We run a trial service on a hospital and university campus, for people who can sit and steer but tire on long walks. We need a seated, self-balancing personal mobility robot for one rider, running on two drive wheels.

1. Five robots a year.
2. Rider up to 100 kg. The robot itself weighs no more than 170 kg, so that our van's tail lift can take it with an attendant.
3. Top speed 6 km/h, gradients up to 10 percent, and 3.3 hours of running per charge at 350 W average. It uses a 48 V supply, to suit our charging room.
4. The seat stays level with or without a rider, because the robot also drives empty to fetch people. It stays level across a 10 percent side slope too.
5. No wider than 750 mm and no longer than 1,600 mm in any position, for doors and lifts. Parked, the seat top is at most 700 mm above the floor.
6. People climb on unaided. The footrest takes 1,000 N without the robot tipping, an armrest takes 760 N and the hand control 250 N.
7. An emergency stop brings a controlled stop (IEC 60204-1, category 1), with the robot parked and braked within 5 s. If drive power is lost on the move, it must catch itself without structural damage.
8. Paved outdoor paths in fair weather, with dust and the odd puddle.
9. Staff can switch it off, charge it and push it by hand wherever its moving parts have stopped.
10. Cost to build: at most 40,000 euros each, with no large tooling bill.

The maker is a small machine builder with sheet, welding and machining shops. It can call on foundries, moulders, printers, plastics formers, joiners, upholsterers, platers and the usual drive and bearing suppliers.

**Design reasoning**

**What the rider and the slope ask**

1. I allow 150 kg for the robot, so 250 kg rolls and each drive wheel carries 250 × 9.81 / 2 = 1,226 N. On a 10 percent rise, with 2 percent rolling resistance, the pull is 244 + 49 = 293 N. On 356 mm tyres that is 293 × 0.178 / 2 = 26 Nm per wheel. At 6 km/h the wheels turn at 89 rpm.

**Keeping the seat level**

2. The seat slides fore and aft. With a fixed seat, the body must lean to bring its mass over the axle. I estimate balance at 115 mm forward when empty and 50 mm back with 100 kg. If the seat were fixed for the rider, the empty robot's mass would lie 165 × 53 / 150 = 58 mm off the axle, which I estimate as a lean of more than 10 degrees. The travel is 130 mm forward and 210 mm back.

3. Each drive wheel sits on its own 250 mm swing arm. A fixed axle with drop-down legs would be cheaper, but it tilts the seat with every side slope. Ten percent over the 534 mm track is 53 mm, which arms at 30.5 and 49.5 degrees from plumb provide. The same arms lower the robot on to its rear wheels for parking.

**Lifting the body in a narrow base**

4. At the 40 degree stance an arm needs 1,226 × 0.161 = 197 Nm, and at 75 degrees 296 Nm. The motor gives 1.95 Nm; through a 2:1 belt and a 120:1 strain wave gear that is 468 Nm before losses, and I rate it at 310 Nm. A motor in line with the gear loses: the brake's inner face is 56 mm from the middle plane, and the motor is 70 mm long without its cap. The belt puts one motor ahead of its pivot and the other below, and leaves the pivot hollow for the wheel's cables.

5. A brake of 8 Nm sits on the gear's input, after the belt. Closed, it holds 8 × 120 = 960 Nm, even with a broken belt. A crossed roller ring carries each 7075 arm and takes the wheel's offset, 1,226 × 0.1245 = 153 Nm.

**Driving the wheels**

6. The same motor drives each wheel through a 25:1 planetary reducer: 1.95 × 25 = 49 Nm, rated at 45 Nm. At 6 km/h it turns at 2,235 rpm. One motor design in four places keeps cost down. The wheel turns on a steel spindle in two angular contact bearings, so its load bypasses the gears. The tyre's middle lies 4 mm from the outboard bearing's middle.

**Moving the seat**

7. Two size 20 rails, 304 mm apart, carry the seat on four carriages. A person on the middle of the footrest loads the front pair with 1,000 × (441 + 235) / 150 = 4.5 kN. A 0.95 Nm servo turns a ball screw of 10 mm lead: 2π × 0.95 / 0.010 = 597 N, rated at 500 N. That accelerates 153 kg at about 3 m/s² before friction. The servo has a brake, because the screw doesn't lock itself.

**Stepping on, and falling**

8. For boarding the seat goes right back. A person on the middle of the footrest then tips with 1,000 × 0.231 = 231 Nm, against an estimated 256 Nm holding the robot down. Longer arms would put the axle further ahead and help, but they would need more torque.

9. Two rear wheels on a bracket of S355 steel hold up the back of the parked robot and catch a backward fall. I estimate 5.3 kN at their axle with the arms steepest, and first yield at 9 kN, where S235 would give 6 kN. Two front wheels hang from the footrest struts and stand on the floor when parked, to hold up a person on the footrest's front edge. For a forward fall at full speed I take 10 kN on one of them.

**Frame and skin at five a year**

10. The base and seat frames are mostly flat 6061 plate in inch stock, cut by laser, with threads in the edges of the thicker ones. A welded frame would need straightening and machining before rails and gears fit. Dowels line the screw's ends up with the rails.

11. The shells are 3 mm ABS, formed over simple moulds. Injection tools would not pay back on five sets. Small covers and the control pod are printed in nylon, which needs no tool.

**Power and stopping**

12. A 51 V, 25 Ah pack weighs 16 kg and lies under the front of the seat, where it helps the empty robot to balance. It is charged to 95 percent only, which leaves room for braking energy. A resistor takes one stop if the battery refuses it.

13. On a stop, the robot slows while balancing and squats on to its rear wheels. The arms stop about 2 degrees short of the 70 degrees drawn. That presses the drive tyres in by up to 250 × (cos 68° − cos 70°) = 8 mm, so they still bear weight for their brakes. A safety relay cuts torque and closes the arm and slider brakes after 3 s, and the wheel brakes after 4 s. A stand-by controller makes the stop if the computer fails.

**Making**

- Laser-cut plate: side plates, deck, floor and seat sides. Seats for gears and rails are milled afterwards.
- Cut and bent sheet: footrest, rear wall, rear bracket.
- Turned: motor housings, shafts, hubs, wheel carriers and spindles. The arms are milled, and so are the struts in 7075, whose edges a laser can crack.
- Formed ABS, with draft: shells, armrests, leg guards.
- Printed nylon: hoods, guards, pod, brace.
- Bought: motor kits, gears, bearings, brakes, encoders, rails, screw, drives, battery, tyres.

**Cables**

- Wheel cables pass through the hollow pivots and a covered channel in each arm.
- Seat cables cross the slider in an energy chain of 75 mm radius, except for the radio's lead, which hangs free between shell and base.
- Grommets line the cable openings in the side plates.

**Assembly and service**

1. Build motors, wheel carriers and gear inputs on the bench.
2. Fit ring, hub, arm, gear and wheel drive to each side plate.
3. Join the sides with floor and bulkhead, then add rear wall and deck.
4. Fit slider plate, struts, footrest and computer, then the seat sides.
5. Add armrests, leg guards, front wheels, pod, battery and cushions.
6. Fit lower covers, rear wheels, drive wheels and shells.
7. Main switch, charge socket and freewheel lever sit behind a hatch in the base, clear of the seat's travel.

**Check against the brief**

- Mass: met, 150 kg as budgeted.
- Speed and gradient: met, 2,235 rpm against 3,000, and 26 Nm against 45.
- Running time: met by a new battery only, 51 × 25 × 0.95 / 350 = 3.46 h against 3.3. One that has lost 5 percent of its capacity misses it, so the pack must grow, or the buyer must say at what loss it is replaced; that is still to be asked. A limit of 90 percent would miss it by about a minute, and a full charge would leave no room for braking energy. At 95 percent there is 51 × 25 × 0.05 = 64 Wh for braking, about 90 m of descent with a rider. How much charge the stop on a low battery must keep back is to be tested; 51 × 25 × 0.95 − 350 × 3.3 = 56 Wh is to spare.
- Level seat: to be tested. Empty, only 15 mm of forward travel remains. A 10 percent climb moves the tyre's contact 18 mm ahead and asks for 18 × 150 / 53 = 51 mm, so the arms must also steepen by an estimated 5 degrees.
- Width: met, about 660 mm. Length: met, 1,413 mm with the seat fully forward. Seat top: met, 631 mm. Climbing on unaided: to be tested with riders, since the footrest's mat lies 281 mm above the floor.
- Footrest strength: met at mid-tread, about 93 MPa in the plate, whose 5052-H32 yields at 193. The free rear edge is to be tested.
- Tipping: met. On the front 50 mm of the footrest 1,000 N overcomes the estimated 256 Nm, but the front wheels stand on the floor 250 mm ahead of the drive axle and take (305 − 256) / 0.25 = 196 N. Hung 95 mm higher, they would let the robot pitch about 23 degrees. Over them a person on the front edge tips with 55 Nm, against 256 + 1,472 × 0.25 = 624 Nm. The arms lift them 106 mm for driving. Empty, they run 649 mm ahead of the axle, so a 10 percent climb leaves 106 − 65 = 41 mm under them. A forward lean of 3.6 degrees would use that up, so ramps belong to the test of the level seat.
- Armrest: met, since 760 N bears straight on the seat side's edge: even on 10 mm of it that is 760 / 63.5 = 12 MPa, and 6061-T6 yields at 276. Hand control: met, 64 MPa in its support, which is of the same plate.
- Stop: brakes close by 4 s; the parking movement is to be tested.
- Loss of power: missed, until three sums are done. Backward, the rear bracket of S355 steel stands 6 × 355 / 235 = 9 kN, but the floor plate that it hangs from must be worked out for the same load. Forward, the axle stands 10 kN at about 332 MPa. The wheel's two 6303 bearings take 5 kN each and stand 6.5 kN; their hub has no holes, which would leave no room for them. The struts are of 7075, with 1.8 times the yield of 6061, in which even shorter ones would yield below 9 kN. At their full length they must be worked out, also for a push from the side. The same 10 kN lifts the slider's front carriages with up to 10 × (460 + 235) / 150 = 46 kN, less what the inertia of seat and rider takes, so carriages, rails and their screws must be worked out too. The model has no stiffening that these sums may ask for. Both falls are then to be tested.
- Outdoors: to be tested. Drive wheel bearings and pivots are sealed, but the electronics are only covered.
- Access: met for switch and charging, through the hatch. Pushing by hand is to be tested, since the wheels turn their motors, and neither the rear wheels nor the front wheels swivel. Changing an arm belt is slow, because it encircles the wheel's cables.
- Cost: not costed, so parts and work must be priced against the 40,000 euros before release. The shared motor, stock plate, formed shells and printed covers serve it.

Nobody may ride it until the struts, the slider's carriages and rails, and the floor plate have been worked out for the falls, and the footrest's rear edge, the stop and both falls have been tested with 100 kg of ballast.

design.py (build123d, millimetres) builds the pieces and their assembly, and ends with product, the parts list, where each made piece names the folder of its shop programs. Part 1 of 4:

FILE: design.py
import math
from collections import defaultdict
from contextlib import contextmanager
from functools import cache

from build123d import *

# The robot faces -x and its left side is -y. A size that ends in _W is a distance from the middle plane.
# Plates are inch stock. Spots on upright plates are (x, z).

# ---- Shop standards
PITCH = {3: 0.5, 4: 0.7, 5: 0.8, 6: 1, 8: 1.25, 10: 1.5, 12: 1.75, 16: 2}
TAP_DRILL = {3: 2.5, 4: 3.3, 5: 4.2, 6: 5, 8: 6.8, 10: 8.5, 12: 10.2}
CLEAR = {3: 3.4, 4: 4.5, 5: 5.5, 6: 6.6, 8: 9, 10: 11}
PILOT_PLAY, WHEEL_PLAY, SLIP, LEAD_IN = 0.04, 0.16, 0.06, 0.5  # play of pilots and keyed hubs
SEAT_FIT, SMALL_FIT, PRESS = 0.02, 0.01, 0.03  # interference of bearings, of small ones on their shafts (k5), and of pins
BEND = 1.5  # inner radius, in sheet thicknesses
KEYS = {10: (3, 3, 1.8, 1.4), 14: (5, 5, 3, 2.3), 20: (6, 6, 3.5, 2.8), 40: (12, 8, 5, 3.3)}  # DIN 6885, by shaft: width, height, depth in shaft and in hub
DOWEL, DOWEL_LENGTH, DOWEL_DRILL, REAMED_PLAY = 5, 16, 4.8, 0.02  # ISO 2338: pressed into one piece, and a slip fit in the other
SHEET, THICK_SHEET, QUARTER, THREE_EIGHTHS, HALF_INCH = 1.9, 3.04, 6.35, 9.53, 12.7
STUD = 6  # threaded end of a hexagon spacer
SET_PLAY, BELT_TRAVEL = 1.5, 4  # what the slider's and the arms' motors slide on their screws, from slack to taut
BUSH_HOLE, BUSH_HEAD = 7.2, (10, 4)  # M5 rivet bush for sheet
CLIP_WALL, CLIP_REACH = 1.2, 6  # P-clip: its band, and from the cable's side to the screw

# ---- Axes
TYRE_D, TYRE_WIDTH, TRACK = 356, 75, 534
ARM_LENGTH, ARM_PARKED, ARM_ANGLES = 250, 70, (10, 75)  # degrees ahead of plumb
AXLE = (0, TYRE_D / 2)
PIVOT = (ARM_LENGTH * math.sin(math.radians(ARM_PARKED)), AXLE[1] + ARM_LENGTH * math.cos(math.radians(ARM_PARKED)))
# The seat goes forward to balance the empty robot, and right back for boarding.
STROKE = (-130, 210)
WHEEL_RATIO, GEAR_RATIO, LEAD = 25, 120, 10

# ---- Motor of wheels and arms: z = 0 is the flange's face
MOTOR_D, MOTOR_LENGTH, MOTOR_FLANGE, MOTOR_FLANGE_T, MOTOR_PCD, MOTOR_PILOT = 98, 62, 124, 8, 111, 80
STATOR_D, STATOR_Z, ROTOR_D, ROTOR_BORE, ROTOR_Z = 85, (-45, -13), 52, 30, (-42, -16)
SHAFT_D, SHAFT_Z, SHAFT_KEYS, SHAFT_KEY_LENGTH = 14, (-88, 30), (21, -79), 14
FRONT_BEARING_Z, REAR_BEARING_Z, CODE_RING_Z, CODE_RING_BORE = -11, -67, -51.5, 20
SPRING_Z, SPRING_SIZE = (-1, 1), (27.6, 34.4, 0.46, 3)  # wave spring for a 35 mm bore, between front bearing and shoulder: inside, outside, strip, waves
SHIELD_Z, SHIELD_PCD, HEAD_PCD, BRAKE_PCD, BRAKE_LENGTH = (-70, -58), 91.5, 50, 61, 20
SOCKET_Z, SOCKET, GLAND = -50, (-15, 12, 1), (15, 16, 1.5)  # encoder socket and power gland: angle, thread, pitch
CAP_D, CAP_DEPTH, CAP_FLANGE = 84, 28, 3
RELEASE_SIZE, RELEASE_Z, RELEASE_R = (9, 16), 11, 52  # where the Bowden cable enters a wheel brake

# ---- Swing arm and its joint
PLATE_W, PLATE_T, LOBE_R = 132, 15.88, 195
INNER_W = PLATE_W - PLATE_T
RING_W, RING_BORE, RING_D, RING_T, RING_PCDS = 130, 90, 210, 25, (113, 187)  # RU148 crossed roller ring
HUB_FLANGE, HUB_FLANGE_T, HUB_PILOT, CABLE_BORE, TUBE_D = 132, 8, 50, 21, 24
GEAR_D, GEAR_T, GEAR_W, GEAR_PCD, GEAR_WAY = 170, 22, 97, 156, 142  # size 50 flat strain wave gear
FLEX_BORE, FLEX_BOSS_T, FLEX_SCREWS = 36, 6, (62, 12, 15)  # screws: circle, count, first angle
COVER_T, COVER_STEP, COVER_HUB, COVER_DEPTH, INPUT_D, INPUT_Z = 9, 13, 100, 19, 40, (-70.5, 9)
WAVE_Z, WAVE_BORE, WAVE_PCD, INPUT_FLANGE, INPUT_FLANGE_T, INPUT_SEAL = (1, 15), 50, 60, 68, 4, 35
INPUT_BEARING, END_BEARING, SNAP_RING = (INPUT_D, 52, 7), (35, 47, 7), (38.5, 43.1, 1.5)  # 6808, 6807, SW 40
INPUT_KEY = (-42, 36)  # middle and length
ARM_BRAKE_PCD, ARM_BRAKE_T = 90, 22
MOTOR_FACE_W, MOTOR_PLATE_R, POST_R, POST_ANGLES = 24, 72, 62, (70, 130, 230, 290)
MOTOR_PLATE_W = MOTOR_FACE_W + THREE_EIGHTHS
PILLAR_LENGTH, PILLAR_SEAT = GEAR_W - COVER_STEP - MOTOR_PLATE_W, (10, 2.5)  # seat: size, depth
BELT_PITCH, PULLEY_TEETH, PULLEY_T, PULLEY_Z, BELT_SPAN = 5, (20, 40), 18, 12, 124  # HTD 5M belt, 400 long
MOTOR_HEADING = {-1: 180, 1: 270}  # where each arm motor lies from its pivot
ENCODER_T, ENCODER_PCD, ENCODER_RING, ENCODER_GAP = 8, 58, 38, 0.5
HOOD_R, HOOD_HEIGHT, HOOD_SPLIT, HOOD_SCREWS = (39, 24), 23.5, 4, [(64, -35), (64, 35), (-41, -15), (-41, 15)]
ARM_W, ARM_T, ARM_R, ARM_WEB, ARM_RIM = RING_W + RING_T + HUB_FLANGE_T, 30, 76, 16, 11.5
ARM_CABLE_HOLE, LID_SCREWS = (156, 32, 25), [(-70, 0), (40, 70), (40, -70), (180, 70), (180, -70)]
STOP_R, STOP_PIN, BUFFER_D, BUFFER_T, OVERRUN = 135, 16, 30, 25, 3

# ---- Wheel drive: z = 0 is the inner face of the arm
REDUCER_Z, REDUCER_FLANGE_T, OUTPUT_D = (5, 63), 5, 20
CARRIER_FLANGE, CARRIER_FLANGE_T, CARRIER_PCD, CARRIER_END = 146, 8, 132, 115
HUB_BEARING, HUB_BEARING_Z = (35, 62, 14), (73, 93)  # 7007
LOCKNUT_T, SEAL_BORE, SEAL_T = 8, 42, 7
SPINDLE_FLANGE, SPINDLE_Z, WHEEL_PILOT, WHEEL_PCD = 120, (116, 126), 60, 100

# ---- Wheels: z = 0 is the middle of the tyre
BEAD_D, LIP_D, LIP_T, RIM_HALF, DISC_Z = 254, 274, 5, 32, (22, 36)  # 10 inch rim
WELL, BOLT_SINK = (238, 14, 6), (17.5, 8)  # size, half width at the top and at the bottom; size, depth
VALVE_D, VALVE_R = 8, 101  # the tube's angled valve looks out through a window
SPOKES, SPOKE_WIDTH, WINDOW_R, WINDOW_CORNER, FLUTE, FLUTE_DEPTH = 6, 34, (62, 110), 9, 10, 1.5
CASTOR_HUB, CASTOR_T, CASTOR_TREAD, CASTOR_HOLES = 100, 32, 38, (5, 65, 22)  # count, circle, size
REAR_WHEEL_D, REAR_WHEEL_W, FRONT_WHEEL_D, FRONT_AXLE, FRONT_OFFSET = 146, 104, 132, (-460, 66), 10  # parked, all stand on the floor
CASTOR_BEARING, STUB_D, STUB_COLLAR, STUB_THREAD, WASHER_T = (17, 35, 10), 20, 34, 16, 3  # 6003
FRONT_WHEEL_BEARING = (17, 47, 14)  # 6303: each stands 6.5 kN, for half of a forward fall's 10 kN
REAR_AXLE = (684, REAR_WHEEL_D / 2)
AXLE_BAR, ROLLER_D, BRACKET_W, BRACKET_T, BRACKET_X, NOSE_R = 19.05, 46, 48, 4.76, (335, 420, 645), 24  # the bracket's x: its front, the start of its slope, its nose

# ---- Base frame
FRAME_X, FRAME_TOP, FLOOR_Z, FLOOR_T, FLOOR_X = (-15, 535), 380, 112, HALF_INCH, (332, 512)
DECK_X, DECK_W, DECK_Z = (-92, 495), 166, FRAME_TOP + THREE_EIGHTHS
DECK_SCREWS, FLOOR_SCREWS, BULKHEAD_SCREWS, WALL_SCREWS = (20, 60, 140, 335, 385, 470), (350, 420, 490), (333, 359), (205, 300)
FLOOR_DOWEL, BULKHEAD_DOWEL, DECK_DOWELS = 455, 346, (-95, 32)  # x, z and y
BRACKET_Z, BRACKET_SCREWS = 74, [(x, y) for x in (350, 374, 492) for y in (-22, 22)]  # the rear bracket's lower edge under the floor, and its screws
DRIVE_SIZE, DRIVE_EARS, DRIVE_SPOTS = (112, 70, 26), 124, [(428, 164), (428, 238), (428, 312)]  # arm, wheel, and slider drive or safety relay
DRIVE_PLUGS, PLUG_SIZE = [(x, y) for x in (-38, 38) for y in (-22, 0, 22)], (20, 18, 18)
CABLE_WAYS = [(310, 146, 40, 40), (344, 346, 50, 26), (127, 336, 28, 38), (430, 357, 36, 16), (395, 92, 32, 18), *((508, z, 18, 18) for _, z in DRIVE_SPOTS)]  # x, z, length, height
WALL_Z, PANEL_X, WALL_X = (190, 385), 512, FRAME_X[1] + THICK_SHEET
PANEL_UNITS = {"Main switch": (6, 348), "Charge socket": (6, 298), "Freewheel unit": (0, 222)}  # y, z on the rear wall, behind the hatch
HOLDERS, HOLDER_HOLE, HOLDER_EARS = {"Converter fuse": (50, 322), "Charge fuse": (50, 275)}, 15, 30
CONTACTOR_AT, SMALL_EARS = (-82, 293), 56
FLOOR_UNITS, FLOOR_EARS = {"Stand-by controller": (395, -75, 0), "Hold-up unit": (395, 75, 0), "Fuse block": (484, 0, 90)}, 102  # x, y, heading
RESISTOR_AT, RESISTOR_EARS = (385, 0), 86
BOX_AT, BOX_SIZE, BOX_EARS = (58, 334), (100, 70, 28), 88
BOARD_SIZE, BOARD_HOLES, BOARD_LIFT = (92, 62, 1.6), (82, 52), 5
IMU_SPOTS, SENSOR_EARS = [(170, -80), (170, 80)], 40
LIMIT_SPOTS = [(33, 35.5), (397, 35.5)]  # 1.5 beside the nut housing, which they see 8 before each buffer
DECK_CLIPS = [((318, -160), 90, 3), ((325, 92), 180, 6)]  # under the deck: place, heading and size of the cable

# ---- Slider
RAIL_W, RAIL_X, RAIL_PITCH, RAIL_SIZE = 152, (-90, 490), 60, (20, 17.5)
RAIL_Z, RAIL_FLOAT = FRAME_TOP + 8, {-1: 0, 1: 0.5}  # milled seats: the left rail lies against its shoulder, and the right one is set parallel to it
CARRIAGE_X, CARRIAGE_SIZE, CARRIAGE_HOLES = (85, 235), (77, 44, 30), (36, 32)
SCREW_Z, SCREW_D, NUT_X, NUT_W, NUT_D, NUT_PCD = 356, 16, (155, 195), 26, 28, 38
NUT_SEAT = NUT_D + 0.6  # the nut finds its place in the housing, and is screwed to it once the slider plate is on the carriages
NUT_SCREWS = [(x, y) for x in (NUT_X[0] + 10, NUT_X[1] - 10) for y in (-16, 16)]
TAIL_X, TAIL_SCREW_W, TAIL_DOWEL_W, TAIL_BORE, SUPPORT_PILOT, SUPPORT_PCD = (435, 451), 22, 33, 26.02, 36, 44  # FK12 support unit
SERVO_Z, SERVO_SPAN, SERVO_PILOT, SERVO_PCD = 346, 75, 50, 70  # 60 mm servo flange
SERVO_SINK = (10.5, 5.5)
SERVO_Y = math.sqrt(SERVO_SPAN ** 2 - (SCREW_Z - SERVO_Z) ** 2)
BULKHEAD_BOTTOM, GUARD_SCREWS = 306, [(-34, SCREW_Z), (28, 318)]
SLIDER_X, SLIDER_Z, SEAT_W = (-262, 275), RAIL_Z + CARRIAGE_SIZE[2], 231
SLIDER_SCREWS, STRUT_SCREWS = (-220, -110, 0, 100, 180, 255), (-240, -205, -134, -108, -82, -56)
# The energy chain lies on the deck and rolls up inside the seat's back, at more than eight diameters of its thickest cable.
CHAIN_Y, CHAIN_R, CHAIN_END, CHAIN_EARS, CHAIN_X = -86, 75, (36, 49, 23), 64, (453, 413)  # x: its end on the deck, and on the seat
CHAIN_CABLES = [(-15, 9), (-4, 9), (6.5, 7), (15, 4)]  # y and size: plus, minus, signals, stop button

# ---- Seat frame and footrest
ARMREST_BED = 786.4  # both halves of an armrest bear on this edge of the seat side
SEAT_SIDE = [(-322, 414, 8), (-302, 560, 60), (-262, 640, 60), (-250, 705, 60), (-220, ARMREST_BED, 56), (135, ARMREST_BED, 10), (150, 835, 15), (230, 835, 40), (450, 690, 40), (450, 414, 8)]
SEAT_WINDOWS = [[(-255, 455), (-170, 455), (-170, 530), (-245, 530)], [(-110, 455), (150, 455), (150, 530), (-110, 530)], [(215, 455), (390, 455), (390, 640), (270, 640), (215, 560)], [(-200, 580), (90, 580), (90, 620), (-200, 620)], [(-15, 650), (105, 650), (120, 695), (-15, 695)], [(200, 700), (360, 700), (220, 790)]]
TONGUE_X, TONGUE_Z = -397, (715, 739)  # of the right seat side, inside the control pod
BAR, BAR_SCREW_W, BOARD_T, CLOTH = 19.05, 148, 9, 1
HUMP_BAR, INNER_BAR_W = (205, 822), (-CHAIN_Y - CHAIN_EARS / 2, -CHAIN_Y + CHAIN_EARS / 2)
BELT_ANCHOR, BELT_X, BELT_WIDTH, WEBBING_T = (100, 555), 25, 48, 2  # of the lap belt
RECLINE, LEG_SLOPE = 12, 12.5
# Each cushion: the middle of its board's back (x, z), its heading, where its bars lie, half its outline, its thickness and the roll of its edge.
CUSHIONS = {
    "seat": ((-105, 566), 0, (-167, 155), [(-198, 200, 60), (198, 212, 40)], 55, 26),
    "back": ((162, 787), 90 - RECLINE, (-130, 20), [(-152, 205, 32), (-20, 205, 120), (100, 160, 50)], 40, 26),
    "leg": ((-315, 422), 90 - LEG_SLOPE, (35, 108), [(-138, 160, 30), (138, 172, 25)], 28, 18),
}
STRUT_W, FOOT_Z, FOOT_X, FOOT_W, FOOT_T, FOOT_LIP, FOOT_SCREWS, MAT_T = 178, 272, (-515, -368), 205, QUARTER, 45, (-478, -395), 3
# Behind the leg guard the strut arches over the swing arm, a finger's width clear of it at the end of both ranges.
STRUT = [(-503, FOOT_Z, 7), (-503, 70, 30), (-484, 31, 20), (-436, 31, 20), (-396, 208, 30), (-322, 208, 10), (-300, 275, 60), (-235, 300, 60), (-170, 316, 60),
         (-22, SLIDER_Z, 0), (-258, SLIDER_Z, 0), (-320, 385, 40), (-345, FOOT_Z, 25)]
COMPUTER_AT, COMPUTER_SIZE, COMPUTER_FEET, MOUNT_T = (60, 25), (120, 170, 45), (100, 190), 12
# The battery lies under the front of the seat. Its 160 power cells of 76 g lie 3 long, 14 wide and 4 high; with 2.6 kg of case
# and 1.2 kg of holders, bars and board it weighs 16 kg
BATTERY_X, BATTERY_W, BATTERY_HEIGHT, BATTERY_FEET, FUSE_AT = (-258, -18), 195, 124, 8, (62, -110)
BATTERY_SCREWS = [(x, s * (BATTERY_W + 10)) for x in (-165, -50) for s in (-1, 1)]

WALL, GAP, GLUE_LINE, HEM, SHOULDER, SHELL_RIM = 3, 1.5, 0.18, 424, 862, 253
SEAM = 375  # upright
# Plan of the upper shell at each height: (x, half width) from the front round to the middle of the back.
TUB = {
    390: [(-430, 288), (-250, 309), (-50, 323), (150, 327), (330, 321), (420, 295), (478, 225), (508, 120), (517, 0)],
    560: [(-430, 285), (-250, 305), (-50, 318), (150, 322), (333, 314), (426, 287), (488, 217), (520, 115), (530, 0)],
    730: [(-430, 274), (-250, 292), (-50, 305), (150, 307), (338, 296), (436, 266), (501, 198), (534, 104), (544, 0)],
    900: [(-430, 258), (-250, 272), (-50, 283), (150, 281), (346, 262), (448, 225), (516, 162), (549, 85), (558, 0)],
}
# Front and top edge of a side shell at its inner rim.
SWEEP = [(-362, 380), (-338, 500), (-305, 610), (-262, 662), (-160, 718), (-50, 778), (60, 842), (170, 915)]
SWEEP_LEAN, SWEEP_R = 25, 16
DIMPLE_R, SHELL_PORT = 7, (-180, 473, 15)  # port: x, z, size
ROUND_DIMPLE, LONG_DIMPLE = (0, 25), (18, 28)  # at the back and in the side shells: straight length, slope
HEM_R, HEM_DROP = 60, 22  # the hem rolls in on this radius, toward a level so far under it
SIDE_POSTS = [(-49, 677, 66), (240, 669, 68), (-138, 476, 73), (184, 465, 82)]  # x, z, length of the spacer
REAR_BAR_X, REAR_POSTS = 433, [(462, 56), (660, 67)]  # z, length of the spacer
PEAK, TAIL, RIDGE_W, EAVES = (232, 1005), (552, 884), (15, 50), (330, 858)
SCOOP_X, SCOOP_R, HUMP_R = 214, 420, 9
CLEAT_X, CLEAT_W = (385, 440), 228
SHOULDER_PAD, SHOULDER_PAD_T = [(175, 6, 10), (175, 42, 20), (45, 116, 30)], 6  # half its outline
WINDOW_X, WINDOW_WIDTHS, PANE_T = (256, 538), (56, 90), 2
LIGHT_Z, LIGHT_SIZE, LIGHT_R, LIGHT_HOLES = 783, (205, 24), 510, (-60, -30, 0, 30, 60)
INSERT_Z, INSERT_W, INSERT_T = (465, 630), (256, 280), 4
RADIO_AT, RADIO_SIZE, WHIP = (305, 758), (52, 68, 20), 420
ARMREST = [(-302, 560, 20), (-272, 715, 90), (-222, 790, 60), (165, 790, 20), (165, 560, 20)]
ARMREST_CUT, ARMREST_POST, ARMREST_SCREWS, POD_SCREWS, POD_WAY = (125, 600), 11, [(-170, 645), (60, 730)], [(-212, 722), (-200, 755)], (-240, 722)
LINER_SCREWS = [(-130, 700), (90, 745)]
NOTCH_X, NOTCH_DEPTH = (-280, -240), 4.2  # where the tongue leaves the right armrest
ARMREST_DEPTH = QUARTER / 2 + ARMREST_POST + WALL
LEG_GUARD = [(-360, 455, 20), (-407, 212, 35), (-320, 196, 60), (-233, 260, 14), (-250, 290, 14), (-96, 455, 20)]
LEG_GUARD_POST, LEG_GUARD_DEPTH, LEG_GUARD_TOP, LEG_GUARD_SCREWS = 28, 24, 412, [(-325, 256), (-232, 352)]
GUARD_RELIEF, RELIEF_DEPTH = [(-300, 195), (-222, 245), (-222, 288), (-262, 288), (-300, 235)], 18  # the wheel carrier's flange passes behind the guard's face
DISH_DRAFT, DISH_EDGE = 8, 9
POD_X, POD_Z, POD_WIDTH, STICK_X, STICK_PCD, BUTTON_AT = (-405, -185), (708, 775), 92, -296, 46, (-358, 742)
HAND_GUARD = [(-324, 775, 0), (-398, 901, 22), (-482, 901, 6), (-482, 884, 6), (-412, 882, 10), (-350, 775, 0)]
APRON_W, APRON_Z, APRON_BACK, APRON_PLAN_R, APRON_TUCK = 202, (58, 397), 590, 620, (290, 560)  # tuck: from this height down, at this radius
HATCH_W, HATCH_BOTTOM, APRON_POST_Z, HATCH_POST, CORNER_POST = 67, 116, (225, 362), (48, (41, 45)), (110, (33, 37))  # posts: y, lengths
HINGE_AT, HINGE_R, HINGE_Z, HINGE_ARM, HINGE_FOOT, HATCH_SWING = (574, -40), 5, (258, 332), 8, 5, 90  # the hatch's hidden hinge
HINGE_SCREWS, MAGNET_T, STRIKER_T = [(-66, 254), (-66, 336)], 5, 8
PANEL_FRONT, PANEL_LAP, LAP_SCREW = 317, 28, (327, 282)
ARM_PANEL = [(107, APRON_Z[1], 3), (107, 283, 10), (150, 240, 60), (184, 172, 25), (PANEL_FRONT + PANEL_LAP, 165, 3), (PANEL_FRONT + PANEL_LAP, APRON_Z[1], 3)]
ARM_PANEL_POSTS, SIDE_PANEL_POSTS = [(205, 371)], [(508, 362), (340, 92), (488, 92)]


# ======== Features ========

def circle(d, count, start=0):
    """Spots on a pitch circle."""
    return [polar(d / 2, start + 360 * k / count) for k in range(count)]


def polar(r, angle, about=(0, 0)):
    return about[0] + r * math.cos(math.radians(angle)), about[1] + r * math.sin(math.radians(angle))


def grid(dx, dy, about=(0, 0)):
    return [(about[0] + i * dx / 2, about[1] + j * dy / 2) for i in (-1, 1) for j in (-1, 1)]


def pair(dx, about=(0, 0)):
    return [(about[0] - dx / 2, about[1]), (about[0] + dx / 2, about[1])]


def top(z):
    return Plane.XY.offset(z)


def under(z):
    """A face that looks down; its x is the piece's, its y is turned over."""
    return Plane((0, 0, z), x_dir=(1, 0, 0), z_dir=(0, 0, -1))


def block(x0, x1, y0, y1, z0, z1):
    return Solid.make_box(abs(x1 - x0), abs(y1 - y0), abs(z1 - z0), Plane((min(x0, x1), min(y0, y1), min(z0, z1))))


def outline(corners, radius=0):
    """A face inside corners (x, y) or (x, y, radius)."""
    with BuildSketch(mode=Mode.PRIVATE) as sketch:
        Polygon(*[c[:2] for c in corners], align=None)
        for c in corners:
            if r := c[2] if len(c) > 2 else radius:
                fillet(sketch.vertices().sort_by_distance((*c[:2], 0))[0], r)
    face = sketch.face()
    return face if face.normal_at().Z > 0 else -face


def rounded(long, wide, radius, about=(0, 0)):
    return outline([grid(long, wide, about)[k] for k in (0, 2, 3, 1)], radius)


def strip(length, height):
    with BuildSketch(mode=Mode.PRIVATE) as sketch:
        SlotOverall(length, height)
    return sketch.face()


def link(r0, r1, span):
    """The outline of two circles and their tangents."""
    turn = math.degrees(math.acos((r0 - r1) / span))
    a, b, c, d = polar(r0, turn), polar(r1, turn, (span, 0)), polar(r1, -turn, (span, 0)), polar(r0, -turn)
    return Face(Wire([Edge.make_three_point_arc(a, (-r0, 0), d), Edge.make_line(d, c), Edge.make_three_point_arc(c, (span + r1, 0), b), Edge.make_line(b, a)]))


def raised(face, z0, z1, mode=Mode.ADD):
    extrude(Pos(0, 0, z0) * face, z1 - z0, dir=(0, 0, 1), mode=mode)


def disc(d, z0, z1, bore=0, at=(0, 0), mode=Mode.ADD):
    face = Face(Wire.make_circle(d / 2), [Wire.make_circle(bore / 2)] if bore else [])
    raised(Pos(*at) * face, z0, z1, mode)


def hexagon(across, z0, z1, mode=Mode.ADD):
    raised(outline(circle(across / math.cos(math.pi / 6), 6)), z0, z1, mode)


def holes(face, spots, d, depth):
    with Locations(*[face.location * Pos(*spot) for spot in spots]):
        Hole(d / 2, depth)


def tapped(face, spots, m, depth):
    """Blind threads, drilled three pitches deeper."""
    holes(face, spots, m, depth)
    holes(face, spots, TAP_DRILL[m], depth + 3 * PITCH[m])


def dowel_holes(face, spots):
    """Blind and reamed, for half a dowel, which is pressed in."""
    depth = DOWEL_LENGTH / 2 + 1
    holes(face, spots, DOWEL - PRESS, depth)
    for spot in spots:
        add(face.location * Pos(*spot) * Solid.make_cone(DOWEL_DRILL / 2, 0, 0.3 * DOWEL_DRILL, under(-depth)), mode=Mode.SUBTRACT)


def countersunk(face, spots, m, depth):
    with Locations(*[face.location * Pos(*spot) for spot in spots]):
        CounterSinkHole(CLEAR[m] / 2, 1.12 * m, depth, counter_sink_angle=90)


def lathe_profile(outside, inside=()):
    """Half section (r, z) from steps (d, z from, z to), both listed upward, with a lead-in on every outer corner."""
    walk = lambda steps: [(d / 2, z) for d, *ends in steps for z in ends]
    corners = walk(outside) + (walk(inside)[::-1] or [(0, outside[-1][2]), (0, outside[0][1])])
    points = []
    for a, b, c in zip(corners[-1:] + corners, corners, corners[1:] + corners[:1]):
        back, on = Vector(a) - Vector(b), Vector(c) - Vector(b)
        size = min(LEAD_IN, 0.4 * back.length, 0.4 * on.length)
        points += [tuple(Vector(b) + v.normalized() * size)[:2] for v in (back, on)] if b[0] and size > 0.05 and on.cross(back).Z > 0 else [b]
    return points


def turned(profile):
    revolve(Plane.XZ * outline(profile), Axis.Z)


def key_plane(d, middle):
    return Plane((d / 2 - KEYS[d][2], 0, middle), x_dir=(0, 0, 1), z_dir=(1, 0, 0))


def key_seat(d, middle, length):
    """A closed seat for a parallel key on the +x side of a shaft."""
    extrude(key_plane(d, middle) * strip(length, KEYS[d][0]), KEYS[d][1], dir=(1, 0, 0), mode=Mode.SUBTRACT)


def keyway_top(d):
    return d / 2 + KEYS[d][3]


def keyed_bore(d, z0, z1, play=SLIP):
    disc(d + play, z0, z1, mode=Mode.SUBTRACT)
    add(block(0, keyway_top(d), -KEYS[d][0] / 2, KEYS[d][0] / 2, z0, z1), mode=Mode.SUBTRACT)


def folded(path, thickness):
    """The section of bent sheet along the middle line `path`."""
    with BuildSketch(mode=Mode.PRIVATE) as section:
        with BuildLine() as line:
            FilletPolyline(*path, radius=(BEND + 0.5) * thickness)
        sides = [line.wire().offset_2d(thickness / 2, side=s, closed=False) for s in (Side.LEFT, Side.RIGHT)]
        ends = [min(((side @ k) for k in (0, 1)), key=lambda p: (p - Vector(end)).length) for end in (path[0], path[-1]) for side in sides]
        make_face([*sides[0].edges(), *sides[1].edges(), Edge.make_line(*ends[:2]), Edge.make_line(*ends[2:])])
    return section.face()


def dimple(floor, inset, form=ROUND_DIMPLE):
    """The recess for a panel screw, on the plane of its floor; a long one lies level."""
    straight, slope, high = form[0], math.radians(form[1]), 20
    r = DIMPLE_R + inset * math.tan(slope / 2)
    mouth = r + high / math.tan(slope)
    if not straight:
        return Solid.make_cone(r, mouth, high, floor.offset(-inset))
    level = Plane(floor.origin, x_dir=Vector(0, 0, 1).cross(floor.z_dir), z_dir=floor.z_dir).offset(-inset)
    return Solid.make_loft([level.offset(z) * strip(straight + 2 * size, 2 * size).outer_wire() for z, size in ((0, r), (high, mouth))], ruled=True)


# ======== Sculpted bodies: each is the outside of a shell, or with an inset its inside ========

@cache
def tub(inset=0):
    heights, wires = list(TUB), []
    plan = lambda z: [Vector(x, -y, z) for x, y in TUB[z]] + [Vector(x, y, z) for x, y in TUB[z][-2::-1]]
    steps = [0, 2, 4, 6, 7.8, 8.8, 9.8, 10.9, 12]
    steps += [24 - s for s in steps[-2::-1]]
    for k, z in enumerate(heights):
        line, moved = Edge.make_spline(plan(z), parameters=steps), []
        for p, below, above in zip(plan(z), plan(heights[max(k - 1, 0)]), plan(heights[min(k + 1, len(heights) - 1)])):
            inward = Vector(0, 0, 1).cross(line.tangent_at(p))
            moved.append(p + inward * inset * math.hypot(1, (above - below).dot(inward) / (above.Z - below.Z)))
        wires.append(Wire([Edge.make_spline(moved, parameters=steps), Edge.make_line(moved[-1], moved[0])]))
    return Solid.make_loft(wires)


def on_tub(start, way):
    """The plane that touches the tub where a line from inside leaves it, with its x level."""
    point, normal = max(tub().find_intersection_points(Axis(start, way)), key=lambda hit: hit[0].dot(Vector(way)))
    return Plane(point, x_dir=Vector(0, 0, 1).cross(normal), z_dir=normal)


def swept_side(inset):
    """All that lies behind and under the sweep, on the left."""
    line, wires = Edge.make_spline([Vector(x, 0, z) for x, z in SWEEP]), []
    for y, lean in ((-SHELL_RIM + 20, -SWEEP_LEAN / 5), (-SHELL_RIM - 100, SWEEP_LEAN)):
        spots = [line.position_at(k / 24) + Vector(0, y, 0) + Vector(0, 1, 0).cross(line.tangent_at(k / 24)) * (lean + inset * 1.03) for k in range(25)]
        corners = [spots[-1], Vector(SEAM + 40, y, spots[-1].Z), Vector(SEAM + 40, y, spots[0].Z), spots[0]]
        wires.append(Wire([Edge.make_spline(spots, parameters=list(range(25))), *(Edge.make_line(a, b) for a, b in zip(corners, corners[1:]))]))
    return Solid.make_loft(wires, ruled=True)


def side_floors():
    return [Plane((x, -SEAT_W - QUARTER - post - WALL, z), z_dir=(0, -1, 0)) for x, z, post in SIDE_POSTS]


def rear_floors():
    return [Plane((REAR_BAR_X + BAR / 2 + post + WALL, y, z), z_dir=(1, 0, 0)) for z, post in REAR_POSTS for y in (-BAR_SCREW_W, BAR_SCREW_W)]


def apron_floors(y, posts):
    return [Plane((WALL_X + post + WALL, y, z), z_dir=(1, 0, 0)) for z, post in zip(APRON_POST_Z, posts)]


@cache
def hemmed_tub(inset):
    body = (tub(inset) & block(-420, 700, -400, 400, HEM - HEM_DROP + inset, SHOULDER + 20)).solid()
    return body.fillet(HEM_R - inset, [body.edges().group_by(Axis.Z)[0].sort_by(SortBy.LENGTH)[-1]])


@cache
def flank(inset=0):
    body = (hemmed_tub(inset) & swept_side(inset) & block(-500, 500, -400, 0, HEM - 15, SHOULDER + 15)).solid()
    edge = max((e for e in body.edges() if e.center().Y < -SHELL_RIM and HEM + 50 < e.center().Z < SHOULDER - 50), key=lambda e: e.length)
    return body.fillet(SWEEP_R - inset, [edge]).cut(*[dimple(floor, inset, LONG_DIMPLE) for floor in side_floors()])


def stern(inset=0):
    return (hemmed_tub(inset) & block(SEAM - 20, 700, -400, 400, HEM - 15, SHOULDER + 15)).cut(*[dimple(floor, inset) for floor in rear_floors()])


RIDGE_SLOPE = (PEAK[1] - TAIL[1]) / (TAIL[0] - PEAK[0])


def roof(inset):
    """The top of the hump: a flat, sloping ridge that falls away to both sides."""
    wires = []
    for x, half, eaves in ((40, RIDGE_W[0], EAVES[1] - 22), (590, RIDGE_W[1], EAVES[1])):
        ridge = PEAK[1] - (x - PEAK[0]) * RIDGE_SLOPE
        ridge, eaves = ridge - inset * math.hypot(1, RIDGE_SLOPE), eaves - inset * math.hypot(1, (ridge - eaves) / (EAVES[0] - half))
        wing = lambda s: Edge.make_bezier((x, s * half, ridge), (x, s * (half + 20), ridge), (x, s * (half + 55), ridge - (ridge - eaves) * 0.16), (x, s * EAVES[0], eaves))
        rest = [(x, EAVES[0], eaves), (x, EAVES[0], 800), (x, -EAVES[0], 800), (x, -EAVES[0], eaves)]
        wires.append(Wire([wing(-1), Edge.make_line((x, -half, ridge), (x, half, ridge)), wing(1), *(Edge.make_line(a, b) for a, b in zip(rest, rest[1:]))]))
    return Solid.make_loft(wires, ruled=True)


def scoop(inset):
    """The hollow for the rider's shoulders."""
    return Pos(SCOOP_X, 0, SHOULDER) * Rot(0, RECLINE, 0) * Solid.make_cylinder(SCOOP_R + inset, 700, Plane((-SCOOP_R, 0, -350), x_dir=(-1, 0, 0)))


@cache
def hump(inset=0):
    rim = (tub() & block(40, 700, -400, 400, SHOULDER - 20, SHOULDER)).edges().group_by(Axis.Z)[-1].sort_by(SortBy.LENGTH)[-1]
    way, wires = (1 if (rim @ 0).Y < 0 else -1), []
    for z in (SHOULDER - 40, PEAK[1] + 95):
        spots = [rim @ (k / 24) + Vector(0, 0, z - SHOULDER) + Vector(0, 0, way).cross(rim % (k / 24)) * (inset + (z - SHOULDER) * 0.08) for k in range(25)]
        wires.append(Wire([Edge.make_spline(spots, parameters=list(range(25))), Edge.make_line(spots[-1], spots[0])]))
    body = ((Solid.make_loft(wires, ruled=True) & roof(inset)) - scoop(inset)).solid()
    along_ridge = lambda e: 1 < abs(e.center().Y) < 60
    return body.fillet(HUMP_R - inset, [e for e in body.edges() if e.center().Z > SHOULDER - 30 and not along_ridge(e)])


def apron(floors, inset=0):
    """The back of the lower cover: bowed in plan, and tucked in toward the floor."""
    knee, r = APRON_TUCK
    centre, axis = (APRON_BACK - r, knee), APRON_BACK - APRON_PLAN_R
    arc = [polar(r - inset, a, centre) for a in (0, -14, -28)]
    rest = [arc[2], (axis + 400, arc[2][1]), (axis + 400, APRON_Z[1] + 30), (arc[0][0], APRON_Z[1] + 30), arc[0]]
    section = Plane.XZ * Face(Wire([Edge.make_three_point_arc(*arc), *(Edge.make_line(a, b) for a, b in zip(rest, rest[1:]))]))
    upright = Axis((axis, 0, 0), (0, 0, 1))
    return Solid.revolve(section.rotate(upright, -25), 50, upright).cut(*[dimple(floor, inset) for floor in floors])


def dish(corners, depth, inset=0):
    """A shallow pan over z = 0, with draft and a rounded edge."""
    lean, below = math.tan(math.radians(DISH_DRAFT)), 10
    rim = outline(corners).outer_wire().offset_2d(below * lean - inset * math.hypot(1, lean))
    pan = Solid.extrude_taper(Pos(0, 0, -below) * Face(rim), Vector(0, 0, below + depth - inset), DISH_DRAFT)
    return pan.fillet(DISH_EDGE - inset, pan.faces().sort_by(Axis.Z)[-1].edges())


def cushion_plan(kind):
    half = CUSHIONS[kind][3]
    return outline([(x, -y, r) for x, y, r in half] + half[::-1])


def cushion(kind, bottom, grow=0):
    *_, thickness, roll = CUSHIONS[kind]
    plan = cushion_plan(kind)
    plan = Face(plan.outer_wire().offset_2d(grow)) if grow else plan
    slab = Solid.extrude(Pos(0, 0, bottom) * plan, (0, 0, thickness + grow - bottom))
    return slab.fillet(roll + grow, slab.edges().group_by(Axis.Z)[-1])

# ======== Made pieces: motor ========

MOTOR_HOUSING = lathe_profile(  # the 6003 bearing floats in it, against the wave spring
    [(MOTOR_D, -MOTOR_LENGTH, -MOTOR_FLANGE_T), (MOTOR_FLANGE, -MOTOR_FLANGE_T, 0), (MOTOR_PILOT - PILOT_PLAY, 0, 3)],
    [(STATOR_D, -MOTOR_LENGTH, STATOR_Z[1]), (STATOR_D - 6, STATOR_Z[1], FRONT_BEARING_Z), (35 + REAMED_PLAY, FRONT_BEARING_Z, SPRING_Z[1]), (29, SPRING_Z[1], 3)])
MOTOR_SHAFT = lathe_profile([
    (SHAFT_D, SHAFT_Z[0], REAR_BEARING_Z), (15 + SMALL_FIT, REAR_BEARING_Z, SHIELD_Z[1]), (CODE_RING_BORE, SHIELD_Z[1], CODE_RING_Z + 4), (ROTOR_BORE, CODE_RING_Z + 4, ROTOR_Z[1]),
    (ROTOR_BORE + 4, ROTOR_Z[1], STATOR_Z[1]), (21, STATOR_Z[1], FRONT_BEARING_Z), (17 + SMALL_FIT, FRONT_BEARING_Z, 0), (SHAFT_D, 0, SHAFT_Z[1])])
MOTOR_SHIELD = lathe_profile(  # the 6002 bearing locates the shaft: a push fit (H7), between the shoulder and the read head
    [(MOTOR_D, SHIELD_Z[0], -MOTOR_LENGTH), (STATOR_D - 2 * PILOT_PLAY, -MOTOR_LENGTH, SHIELD_Z[1])],
    [(27, SHIELD_Z[0], REAR_BEARING_Z), (32, REAR_BEARING_Z, SHIELD_Z[1])])


def port_face(angle):
    return Plane((*polar(MOTOR_D / 2, angle), SOCKET_Z), x_dir=(0, 0, 1), z_dir=(*polar(1, angle), 0))


def flange_slots():
    return [Pos(*spot) * Rot(0, 0, 90) * strip(CLEAR[6] + BELT_TRAVEL, CLEAR[6]) for spot in circle(MOTOR_PCD, 4, 45)]


def make_motor_housing():
    with BuildPart() as part:
        turned(MOTOR_HOUSING)
        for slot in flange_slots():
            raised(slot, -MOTOR_FLANGE_T, 0, Mode.SUBTRACT)
        tapped(under(-MOTOR_LENGTH), circle(SHIELD_PCD, 4, 45), 3, 10)
        for angle, d, _ in (SOCKET, GLAND):
            holes(port_face(angle), [(0, 0)], d, 10)
    return part.part


def make_motor_shaft():
    with BuildPart() as part:
        turned(MOTOR_SHAFT)
        for middle in SHAFT_KEYS:
            key_seat(SHAFT_D, middle, SHAFT_KEY_LENGTH)
    return part.part


def make_motor_shield():
    with BuildPart() as part:
        turned(MOTOR_SHIELD)
        inside, thick = top(SHIELD_Z[1]), SHIELD_Z[1] - SHIELD_Z[0]
        holes(inside, circle(SHIELD_PCD, 4, 45), CLEAR[3], thick)
        holes(inside, circle(HEAD_PCD, 2, 90) + circle(SHIELD_PCD, 3), 3, thick)
        holes(inside, circle(BRAKE_PCD, 3, 60), 4, thick)
        holes(inside, [(37, 0)], 4.5, thick)  # the brake's leads
    return part.part


def make_motor_cap():
    with BuildPart() as part:
        disc(CAP_D, -CAP_DEPTH, 0)
        fillet(part.edges().group_by(Axis.Z)[0], 4)
        disc(MOTOR_D, -CAP_FLANGE, 0)
        disc(CAP_D - 4, 2 - CAP_DEPTH, 0, mode=Mode.SUBTRACT)
        holes(top(0), circle(SHIELD_PCD, 3), CLEAR[3], CAP_FLANGE)
        for k in range(4):  # round the heads of the shield's own screws
            add(Rot(0, 0, 45 + 90 * k) * block(CAP_D / 2 + 0.4, MOTOR_D, -3.5, 3.5, -CAP_FLANGE, 0), mode=Mode.SUBTRACT)
        wide, high = RELEASE_SIZE
        add(block(-MOTOR_D, 0, -wide / 2 - 0.3, wide / 2 + 0.3, -high - 0.3, 0), mode=Mode.SUBTRACT)
    return part.part


# ======== Made pieces: swing arm ========

TUBE_Z = (MOTOR_FACE_W - ENCODER_T - RING_W, 20)
OUTPUT_HUB = lathe_profile(
    [(FLEX_BORE - PILOT_PLAY, -4, 0), (RING_BORE - PILOT_PLAY, 0, RING_T), (HUB_FLANGE, RING_T, ARM_W - RING_W), (HUB_PILOT - PILOT_PLAY, ARM_W - RING_W, ARM_W - RING_W + 6)],
    [(TUBE_D, -4, TUBE_Z[1]), (CABLE_BORE, TUBE_Z[1], ARM_W - RING_W + 6)])
CABLE_TUBE = lathe_profile([(TUBE_D - PILOT_PLAY, TUBE_Z[0], -4), (TUBE_D + 2 * PRESS, -4, TUBE_Z[1])], [(CABLE_BORE - 0.5, *TUBE_Z)])
BEARING_END, FLANGE_START = INPUT_BEARING[2] - COVER_DEPTH, WAVE_Z[0] - INPUT_FLANGE_T
GEAR_COVER = lathe_profile(  # its bearing is a push fit (H7), between the shoulder and the brake's flange
    [(COVER_HUB, -COVER_DEPTH, -COVER_STEP), (2 * POST_R + 16, -COVER_STEP, -COVER_T), (GEAR_D + 6, -COVER_T, 3)],
    [(INPUT_BEARING[1], -COVER_DEPTH, BEARING_END), (48, BEARING_END, -9), (INPUT_FLANGE + 4, -9, -2), (134, -2, 0), (GEAR_D + PILOT_PLAY, 0, 3)])
INPUT_SHAFT = lathe_profile(  # the pulley lies between its two bearings, and the wave generator is screwed to its flange
    [(END_BEARING[0] + SMALL_FIT, INPUT_Z[0], INPUT_Z[0] + END_BEARING[2]), (END_BEARING[0] + 3, INPUT_Z[0] + END_BEARING[2], -62), (INPUT_D, -62, -COVER_DEPTH), (INPUT_D + SMALL_FIT, -COVER_DEPTH, BEARING_END),
     (INPUT_D + 3.5, BEARING_END, FLANGE_START), (INPUT_FLANGE, FLANGE_START, WAVE_Z[0]), (WAVE_BORE - PILOT_PLAY, WAVE_Z[0], INPUT_Z[1])],
    [(TUBE_D + 1, INPUT_Z[0], INPUT_Z[1] - SEAL_T), (INPUT_SEAL, INPUT_Z[1] - SEAL_T, INPUT_Z[1])])
SNAP_GROOVE = (SNAP_RING[0], -COVER_DEPTH - SNAP_RING[2] - 0.1, -COVER_DEPTH)
PILLAR = lathe_profile([(PILLAR_SEAT[0] - PILOT_PLAY, -2, 0), (HALF_INCH, 0, PILLAR_LENGTH), (PILLAR_SEAT[0] - PILOT_PLAY, PILLAR_LENGTH, PILLAR_LENGTH + 2)])
POSTS = [polar(POST_R, a) for a in POST_ANGLES]


def make_output_hub():
    with BuildPart() as part:
        turned(OUTPUT_HUB)
        holes(top(ARM_W - RING_W), circle(RING_PCDS[0], 12), CLEAR[8], HUB_FLANGE_T)
        tapped(under(0), circle(*FLEX_SCREWS), 8, 17)
    return part.part


def make_cable_tube():
    with BuildPart() as part:
        turned(CABLE_TUBE)
    return part.part


def make_gear_cover():
    with BuildPart() as part:
        turned(GEAR_COVER)
        holes(top(0), circle(GEAR_PCD, 12), CLEAR[6], COVER_T)
        holes(top(0), POSTS, 5, COVER_STEP)
        for spot in POSTS:
            disc(PILLAR_SEAT[0], -COVER_STEP, PILLAR_SEAT[1] - COVER_STEP, at=spot, mode=Mode.SUBTRACT)
        tapped(under(-COVER_DEPTH), circle(ARM_BRAKE_PCD, 3), 4, 10)
    return part.part


def make_input_shaft():
    with BuildPart() as part:
        turned(INPUT_SHAFT)
        disc(INPUT_D + 1, *SNAP_GROOVE[1:], SNAP_GROOVE[0], mode=Mode.SUBTRACT)
        key_seat(INPUT_D, *INPUT_KEY)
        holes(top(WAVE_Z[0]), circle(WAVE_PCD, 4, 45), CLEAR[4], INPUT_FLANGE_T)
    return part.part


def make_pillar():
    """Its spigots centre the motor plate, with the shaft's end bearing and the encoder, on the gear cover."""
    with BuildPart() as part:
        turned(PILLAR)
        holes(under(-2), [(0, 0)], CLEAR[5], PILLAR_LENGTH + 4)
    return part.part


def motor_slot():
    return Pos(BELT_SPAN, 0) * strip(MOTOR_PILOT + 0.5 + BELT_TRAVEL, MOTOR_PILOT + 0.5)


def make_motor_plate():
    with BuildPart() as part:
        raised(link(MOTOR_PLATE_R, MOTOR_FLANGE / 2 + 2, BELT_SPAN), 0, THREE_EIGHTHS)
        raised(motor_slot(), 0, THREE_EIGHTHS, Mode.SUBTRACT)
        through = lambda spots, d: holes(top(THREE_EIGHTHS), spots, d, THREE_EIGHTHS)
        through([(0, 0)], END_BEARING[1] + REAMED_PLAY)  # the 6807 bearing floats in it
        through([polar(MOTOR_PCD / 2, 45 + 90 * k, (BELT_SPAN, 0)) for k in range(4)], 6)
        through(POSTS, CLEAR[5])
        holes(top(THREE_EIGHTHS), POSTS, *PILLAR_SEAT)
        through(circle(ENCODER_PCD, 2, 90), 3)
        through(HOOD_SCREWS, CLEAR[3])
    return part.part


def hood(x0, x1, height=HOOD_HEIGHT):
    """The part between x0 and x1 of the hood that stands on the motor plate."""
    with BuildPart() as part:
        raised(link(*HOOD_R, BELT_SPAN), 0, HOOD_HEIGHT)
        for spot in HOOD_SCREWS:
            disc(10, 0, HOOD_HEIGHT, at=spot)
        raised(link(HOOD_R[0] - 2, HOOD_R[1] - 2, BELT_SPAN), 0, HOOD_HEIGHT - 2, Mode.SUBTRACT)
        add(block(-55, 55, -45, 45, HOOD_HEIGHT - 2, HOOD_HEIGHT), mode=Mode.SUBTRACT)  # the brake closes it here
        add(block(x0, x1, -45, 45, 0, height), mode=Mode.INTERSECT)
        holes(under(0), [spot for spot in HOOD_SCREWS if x0 < spot[0] < x1], 2.3, 14)
    return part.part


def make_belt_hood():
    return hood(HOOD_SPLIT, 200)


def make_pulley_hood():
    """Slides in under the heads of the brake's screws."""
    return hood(-60, HOOD_SPLIT - 0.4, HOOD_HEIGHT - 6)


def arm_outline(inset, wheel_clear):
    """The arm's plan less inset, cut back round the wheel's axis."""
    return (link(ARM_R - inset, ARM_R - inset, ARM_LENGTH) - Pos(ARM_LENGTH, 0) * Face(Wire.make_circle(wheel_clear))).face()


def arm_channel():
    plan = arm_outline(ARM_RIM, ARM_R + 6)
    return plan.fillet_2d(9, plan.vertices().group_by(Axis.X)[-1])


def make_arm():
    with BuildPart() as part:
        raised(link(ARM_R, ARM_R, ARM_LENGTH), 0, ARM_T)
        raised(arm_channel(), ARM_WEB, ARM_T, Mode.SUBTRACT)
        face, wheel = top(ARM_T), lambda spots: [(x + ARM_LENGTH, y) for x, y in spots]
        holes(face, [(0, 0)], HUB_PILOT, ARM_T)
        holes(face, wheel([(0, 0)]), MOTOR_PILOT, ARM_T)
        holes(face, circle(RING_PCDS[0], 12), CLEAR[8], ARM_T)
        holes(face, [(STOP_R, 0)], STOP_PIN - PRESS, ARM_T)
        holes(face, [(ARM_CABLE_HOLE[0], s * ARM_CABLE_HOLE[1]) for s in (-1, 1)], ARM_CABLE_HOLE[2], ARM_T)
        tapped(face, wheel(circle(CARRIER_PCD, 6, 30)), 6, 14)
        tapped(face, LID_SCREWS, 4, 8)
        tapped(under(0), wheel(circle(MOTOR_PCD, 4, 45)), 6, 11)
    return part.part


def make_arm_lid():
    with BuildPart() as part:
        plan = arm_outline(0.5, ARM_R + 0.5)
        raised(plan.fillet_2d(3, plan.vertices().group_by(Axis.X)[-1]), 0, SHEET)
        holes(top(SHEET), LID_SCREWS, CLEAR[4], SHEET)
    return part.part


# ======== Made pieces: wheels ========

CARRIER_Z = ARM_T + REDUCER_FLANGE_T
SEAL_Z = HUB_BEARING_Z[1] + HUB_BEARING[2]
SPINDLE_START = HUB_BEARING_Z[0] - LOCKNUT_T
WHEEL_CARRIER = lathe_profile(
    [(CARRIER_FLANGE, CARRIER_Z, CARRIER_Z + CARRIER_FLANGE_T), (MOTOR_PILOT + 12, CARRIER_Z + CARRIER_FLANGE_T, HUB_BEARING_Z[0]), (HUB_BEARING[1] + 14, HUB_BEARING_Z[0], CARRIER_END)],
    [(MOTOR_PILOT, CARRIER_Z, REDUCER_Z[1] + 1), (HUB_BEARING[1] - SEAT_FIT, REDUCER_Z[1] + 1, HUB_BEARING_Z[0] + HUB_BEARING[2]), (55, HUB_BEARING_Z[0] + HUB_BEARING[2], HUB_BEARING_Z[1]), (HUB_BEARING[1] - SEAT_FIT, HUB_BEARING_Z[1], CARRIER_END)])
SPINDLE = lathe_profile(  # its inner end is threaded M35 x 1.5 for a self-locking bearing nut
    [(HUB_BEARING[0], SPINDLE_START, HUB_BEARING_Z[0] + 2), (HUB_BEARING[0] + SEAT_FIT, HUB_BEARING_Z[0] + 2, SEAL_Z), (SEAL_BORE, SEAL_Z, SPINDLE_Z[0]), (SPINDLE_FLANGE, *SPINDLE_Z), (WHEEL_PILOT - WHEEL_PLAY, SPINDLE_Z[1], SPINDLE_Z[1] + 12)],
    [(OUTPUT_D, SPINDLE_START, SPINDLE_Z[0] - 6), (30, SPINDLE_Z[0] - 6, SPINDLE_Z[1] + 12)])

RIM = [(WHEEL_PILOT / 2, DISC_Z[1] - 1), (WHEEL_PILOT / 2, DISC_Z[0] + 1), (WHEEL_PILOT / 2 + 1, DISC_Z[0]), (112, DISC_Z[0]), (114, DISC_Z[0] - 2), (114, -14), (122, -22), (122, 1 - RIM_HALF), (123, -RIM_HALF),
       (LIP_D / 2 - 1, -RIM_HALF), (LIP_D / 2, 1 - RIM_HALF), (LIP_D / 2, LIP_T - RIM_HALF), (BEAD_D / 2, LIP_T - RIM_HALF),
       (BEAD_D / 2, -WELL[1]), (WELL[0] / 2, -WELL[2]), (WELL[0] / 2, WELL[2]), (BEAD_D / 2, WELL[1]), (BEAD_D / 2, RIM_HALF - LIP_T),
       (LIP_D / 2, RIM_HALF - LIP_T), (LIP_D / 2, RIM_HALF - 1), (LIP_D / 2 - 1, RIM_HALF), (124, RIM_HALF), (117, DISC_Z[1]), (WHEEL_PILOT / 2 + 1, DISC_Z[1])]
CASTOR = lathe_profile([(CASTOR_HUB, 0, CASTOR_T)], [(CASTOR_BEARING[1] - SEAT_FIT, 0, CASTOR_BEARING[2]), (30, CASTOR_BEARING[2], CASTOR_T - CASTOR_BEARING[2]), (CASTOR_BEARING[1] - SEAT_FIT, CASTOR_T - CASTOR_BEARING[2], CASTOR_T)])
FRONT_CASTOR = lathe_profile([(CASTOR_HUB, 0, CASTOR_T)], [(FRONT_WHEEL_BEARING[1] - SEAT_FIT, 0, FRONT_WHEEL_BEARING[2]), (38, FRONT_WHEEL_BEARING[2], CASTOR_T - FRONT_WHEEL_BEARING[2]), (FRONT_WHEEL_BEARING[1] - SEAT_FIT, CASTOR_T - FRONT_WHEEL_BEARING[2], CASTOR_T)])
AXLE_SHOULDER, JOURNAL, CLIP_D, CLIP_T = REAR_WHEEL_W - CASTOR_T / 2, CASTOR_T + 4, 12, 1.3  # DIN 6799
REAR_AXLE_BAR = lathe_profile([(CASTOR_BEARING[0], -AXLE_SHOULDER - JOURNAL, -AXLE_SHOULDER), (AXLE_BAR, -AXLE_SHOULDER, AXLE_SHOULDER), (CASTOR_BEARING[0], AXLE_SHOULDER, AXLE_SHOULDER + JOURNAL)])
STUB_AXLE = lathe_profile(  # z = 0 is the strut's outer face; it bears 10 kN, a fall from full speed, at 330 MPa
    [(STUB_THREAD, -38, 0.5 - HALF_INCH), (STUB_D - PILOT_PLAY, 0.5 - HALF_INCH, 0), (STUB_COLLAR, 0, FRONT_OFFSET - 2), (22, FRONT_OFFSET - 2, FRONT_OFFSET), (CASTOR_BEARING[0], FRONT_OFFSET, FRONT_OFFSET + JOURNAL)])
ROLLER_HALF = BRACKET_W - BRACKET_T - 0.6
ROLLER = lathe_profile([(ROLLER_D, -ROLLER_HALF, ROLLER_HALF)], [(19.5, -ROLLER_HALF, ROLLER_HALF)])
ROLLER_GROOVES = [(ROLLER_D - 4, z - 2, z + 2) for z in (-30, -18, -6, 6, 18, 30)]


def make_wheel_carrier():
    with BuildPart() as part:
        turned(WHEEL_CARRIER)
        holes(top(CARRIER_Z + CARRIER_FLANGE_T), circle(CARRIER_PCD, 6, 30), CLEAR[6], CARRIER_FLANGE_T)
    return part.part


def make_spindle():
    with BuildPart() as part:
        turned(SPINDLE)
        keyed_bore(OUTPUT_D, SPINDLE_START, SPINDLE_Z[0], 0)
        holes(top(SPINDLE_Z[1]), circle(WHEEL_PCD, 4, 45), 10, SPINDLE_Z[1] - SPINDLE_Z[0])
    return part.part


def wheel_window():
    half = 180 / SPOKES
    tip = SPOKE_WIDTH / 2 / math.sin(math.radians(half))
    wedge = outline([(tip, 0), polar(150, -half, (tip, 0)), polar(150, half, (tip, 0))])
    window = (wedge & Face(Wire.make_circle(WINDOW_R[1]), [Wire.make_circle(WINDOW_R[0])])).face()
    return Rot(0, 0, half) * window.fillet_2d(WINDOW_CORNER, window.vertices())


def wheel_flute():
    return Pos(sum(WINDOW_R) / 2 + 2, 0) * strip(WINDOW_R[1] - WINDOW_R[0] + 6, FLUTE)


def make_wheel():
    with BuildPart() as part:
        turned(RIM)
        for k in range(SPOKES):
            raised(Rot(0, 0, 360 * k / SPOKES) * wheel_window(), *DISC_Z, Mode.SUBTRACT)
            raised(Rot(0, 0, 360 * k / SPOKES) * wheel_flute(), DISC_Z[1] - FLUTE_DEPTH, DISC_Z[1], Mode.SUBTRACT)
        holes(top(DISC_Z[1]), circle(WHEEL_PCD, 4, 45), CLEAR[10], DISC_Z[1] - DISC_Z[0])
        holes(top(DISC_Z[1]), circle(WHEEL_PCD, 4, 45), *BOLT_SINK)
        holes(Plane((0, WELL[0] / 2, 0), z_dir=(0, 1, 0)), [(0, 0)], VALVE_D + 0.5, 6)
    return part.part


def make_support_hub():
    with BuildPart() as part:
        turned(CASTOR)
        holes(top(CASTOR_T), circle(CASTOR_HOLES[1], CASTOR_HOLES[0], 90), CASTOR_HOLES[2], CASTOR_T)
    return part.part


def make_front_hub():
    """Its larger bearings leave no room for holes."""
    with BuildPart() as part:
        turned(FRONT_CASTOR)
    return part.part


def clip_groove(shoulder):
    return CLIP_D, shoulder + CASTOR_T, shoulder + CASTOR_T + CLIP_T + 0.05


def make_stub_axle():
    with BuildPart() as part:
        turned(STUB_AXLE)
        d, a, b = clip_groove(FRONT_OFFSET)
        disc(STUB_D, a, b, d, mode=Mode.SUBTRACT)
    return part.part


def make_rear_axle():
    with BuildPart() as part:
        turned(REAR_AXLE_BAR)
        d, a, b = clip_groove(AXLE_SHOULDER)
        for z0, z1 in ((a, b), (-b, -a)):
            disc(AXLE_BAR, z0, z1, d, mode=Mode.SUBTRACT)
    return part.part


def make_axle_sleeve():
    with BuildPart() as part:
        turned(ROLLER)
        for d, z0, z1 in ROLLER_GROOVES:
            disc(ROLLER_D + 1, z0, z1, d, mode=Mode.SUBTRACT)
        holes(Plane.YZ.offset(ROLLER_D / 2), [(0, 0)], 5, ROLLER_D / 2)
    return part.part


BRACKET_PATH = [(s * (BRACKET_W - BRACKET_T / 2), z) for s, z in ((-1, REAR_AXLE[1] - NOSE_R), (-1, FLOOR_Z - BRACKET_T / 2), (1, FLOOR_Z - BRACKET_T / 2), (1, REAR_AXLE[1] - NOSE_R))]


def make_rear_bracket():
    with BuildPart() as part:
        front, knee, nose = BRACKET_X
        extrude(Plane.YZ.offset(front) * folded(BRACKET_PATH, BRACKET_T), REAR_AXLE[0] + NOSE_R - front, dir=(1, 0, 0))
        tip, low, high = REAR_AXLE[0] + NOSE_R, REAR_AXLE[1] - NOSE_R, REAR_AXLE[1] + NOSE_R
        cheek = outline([(front, FLOOR_Z + 1, 0), (front, BRACKET_Z, 6), (knee, BRACKET_Z, 100), (nose, low, 100), (tip, low, NOSE_R - 1), (tip, high, NOSE_R - 1), (nose, high, 3), (nose, FLOOR_Z + 1, 0)])
        extrude(Plane.XZ * cheek, BRACKET_W + 1, both=True, mode=Mode.INTERSECT)
        holes(Plane.XZ.offset(BRACKET_W), [REAR_AXLE], AXLE_BAR + 0.45, 2 * BRACKET_W)
        holes(top(FLOOR_Z), BRACKET_SCREWS, CLEAR[8], BRACKET_T)
    return part.part


# ======== Made pieces: base ========

def arm_heading(angle):
    """The way from pivot to axle, anticlockwise from +x as seen from the left."""
    return 270 - angle


def stop_spots():
    clear = OVERRUN + math.degrees(2 * math.asin((STOP_PIN + BUFFER_D) / 4 / STOP_R))
    return [polar(STOP_R, arm_heading(a), PIVOT) for a in (ARM_ANGLES[0] - clear, ARM_ANGLES[1] + clear)]


def way_outline(long, high, grow=0):
    return rounded(long + 2 * grow, high + 2 * grow, min(long, high) // 2 - 1 + grow)


FRAME_DOWELS = [(FLOOR_DOWEL, FLOOR_Z + FLOOR_T / 2), (FRAME_X[0] + HALF_INCH / 2, BULKHEAD_DOWEL)]
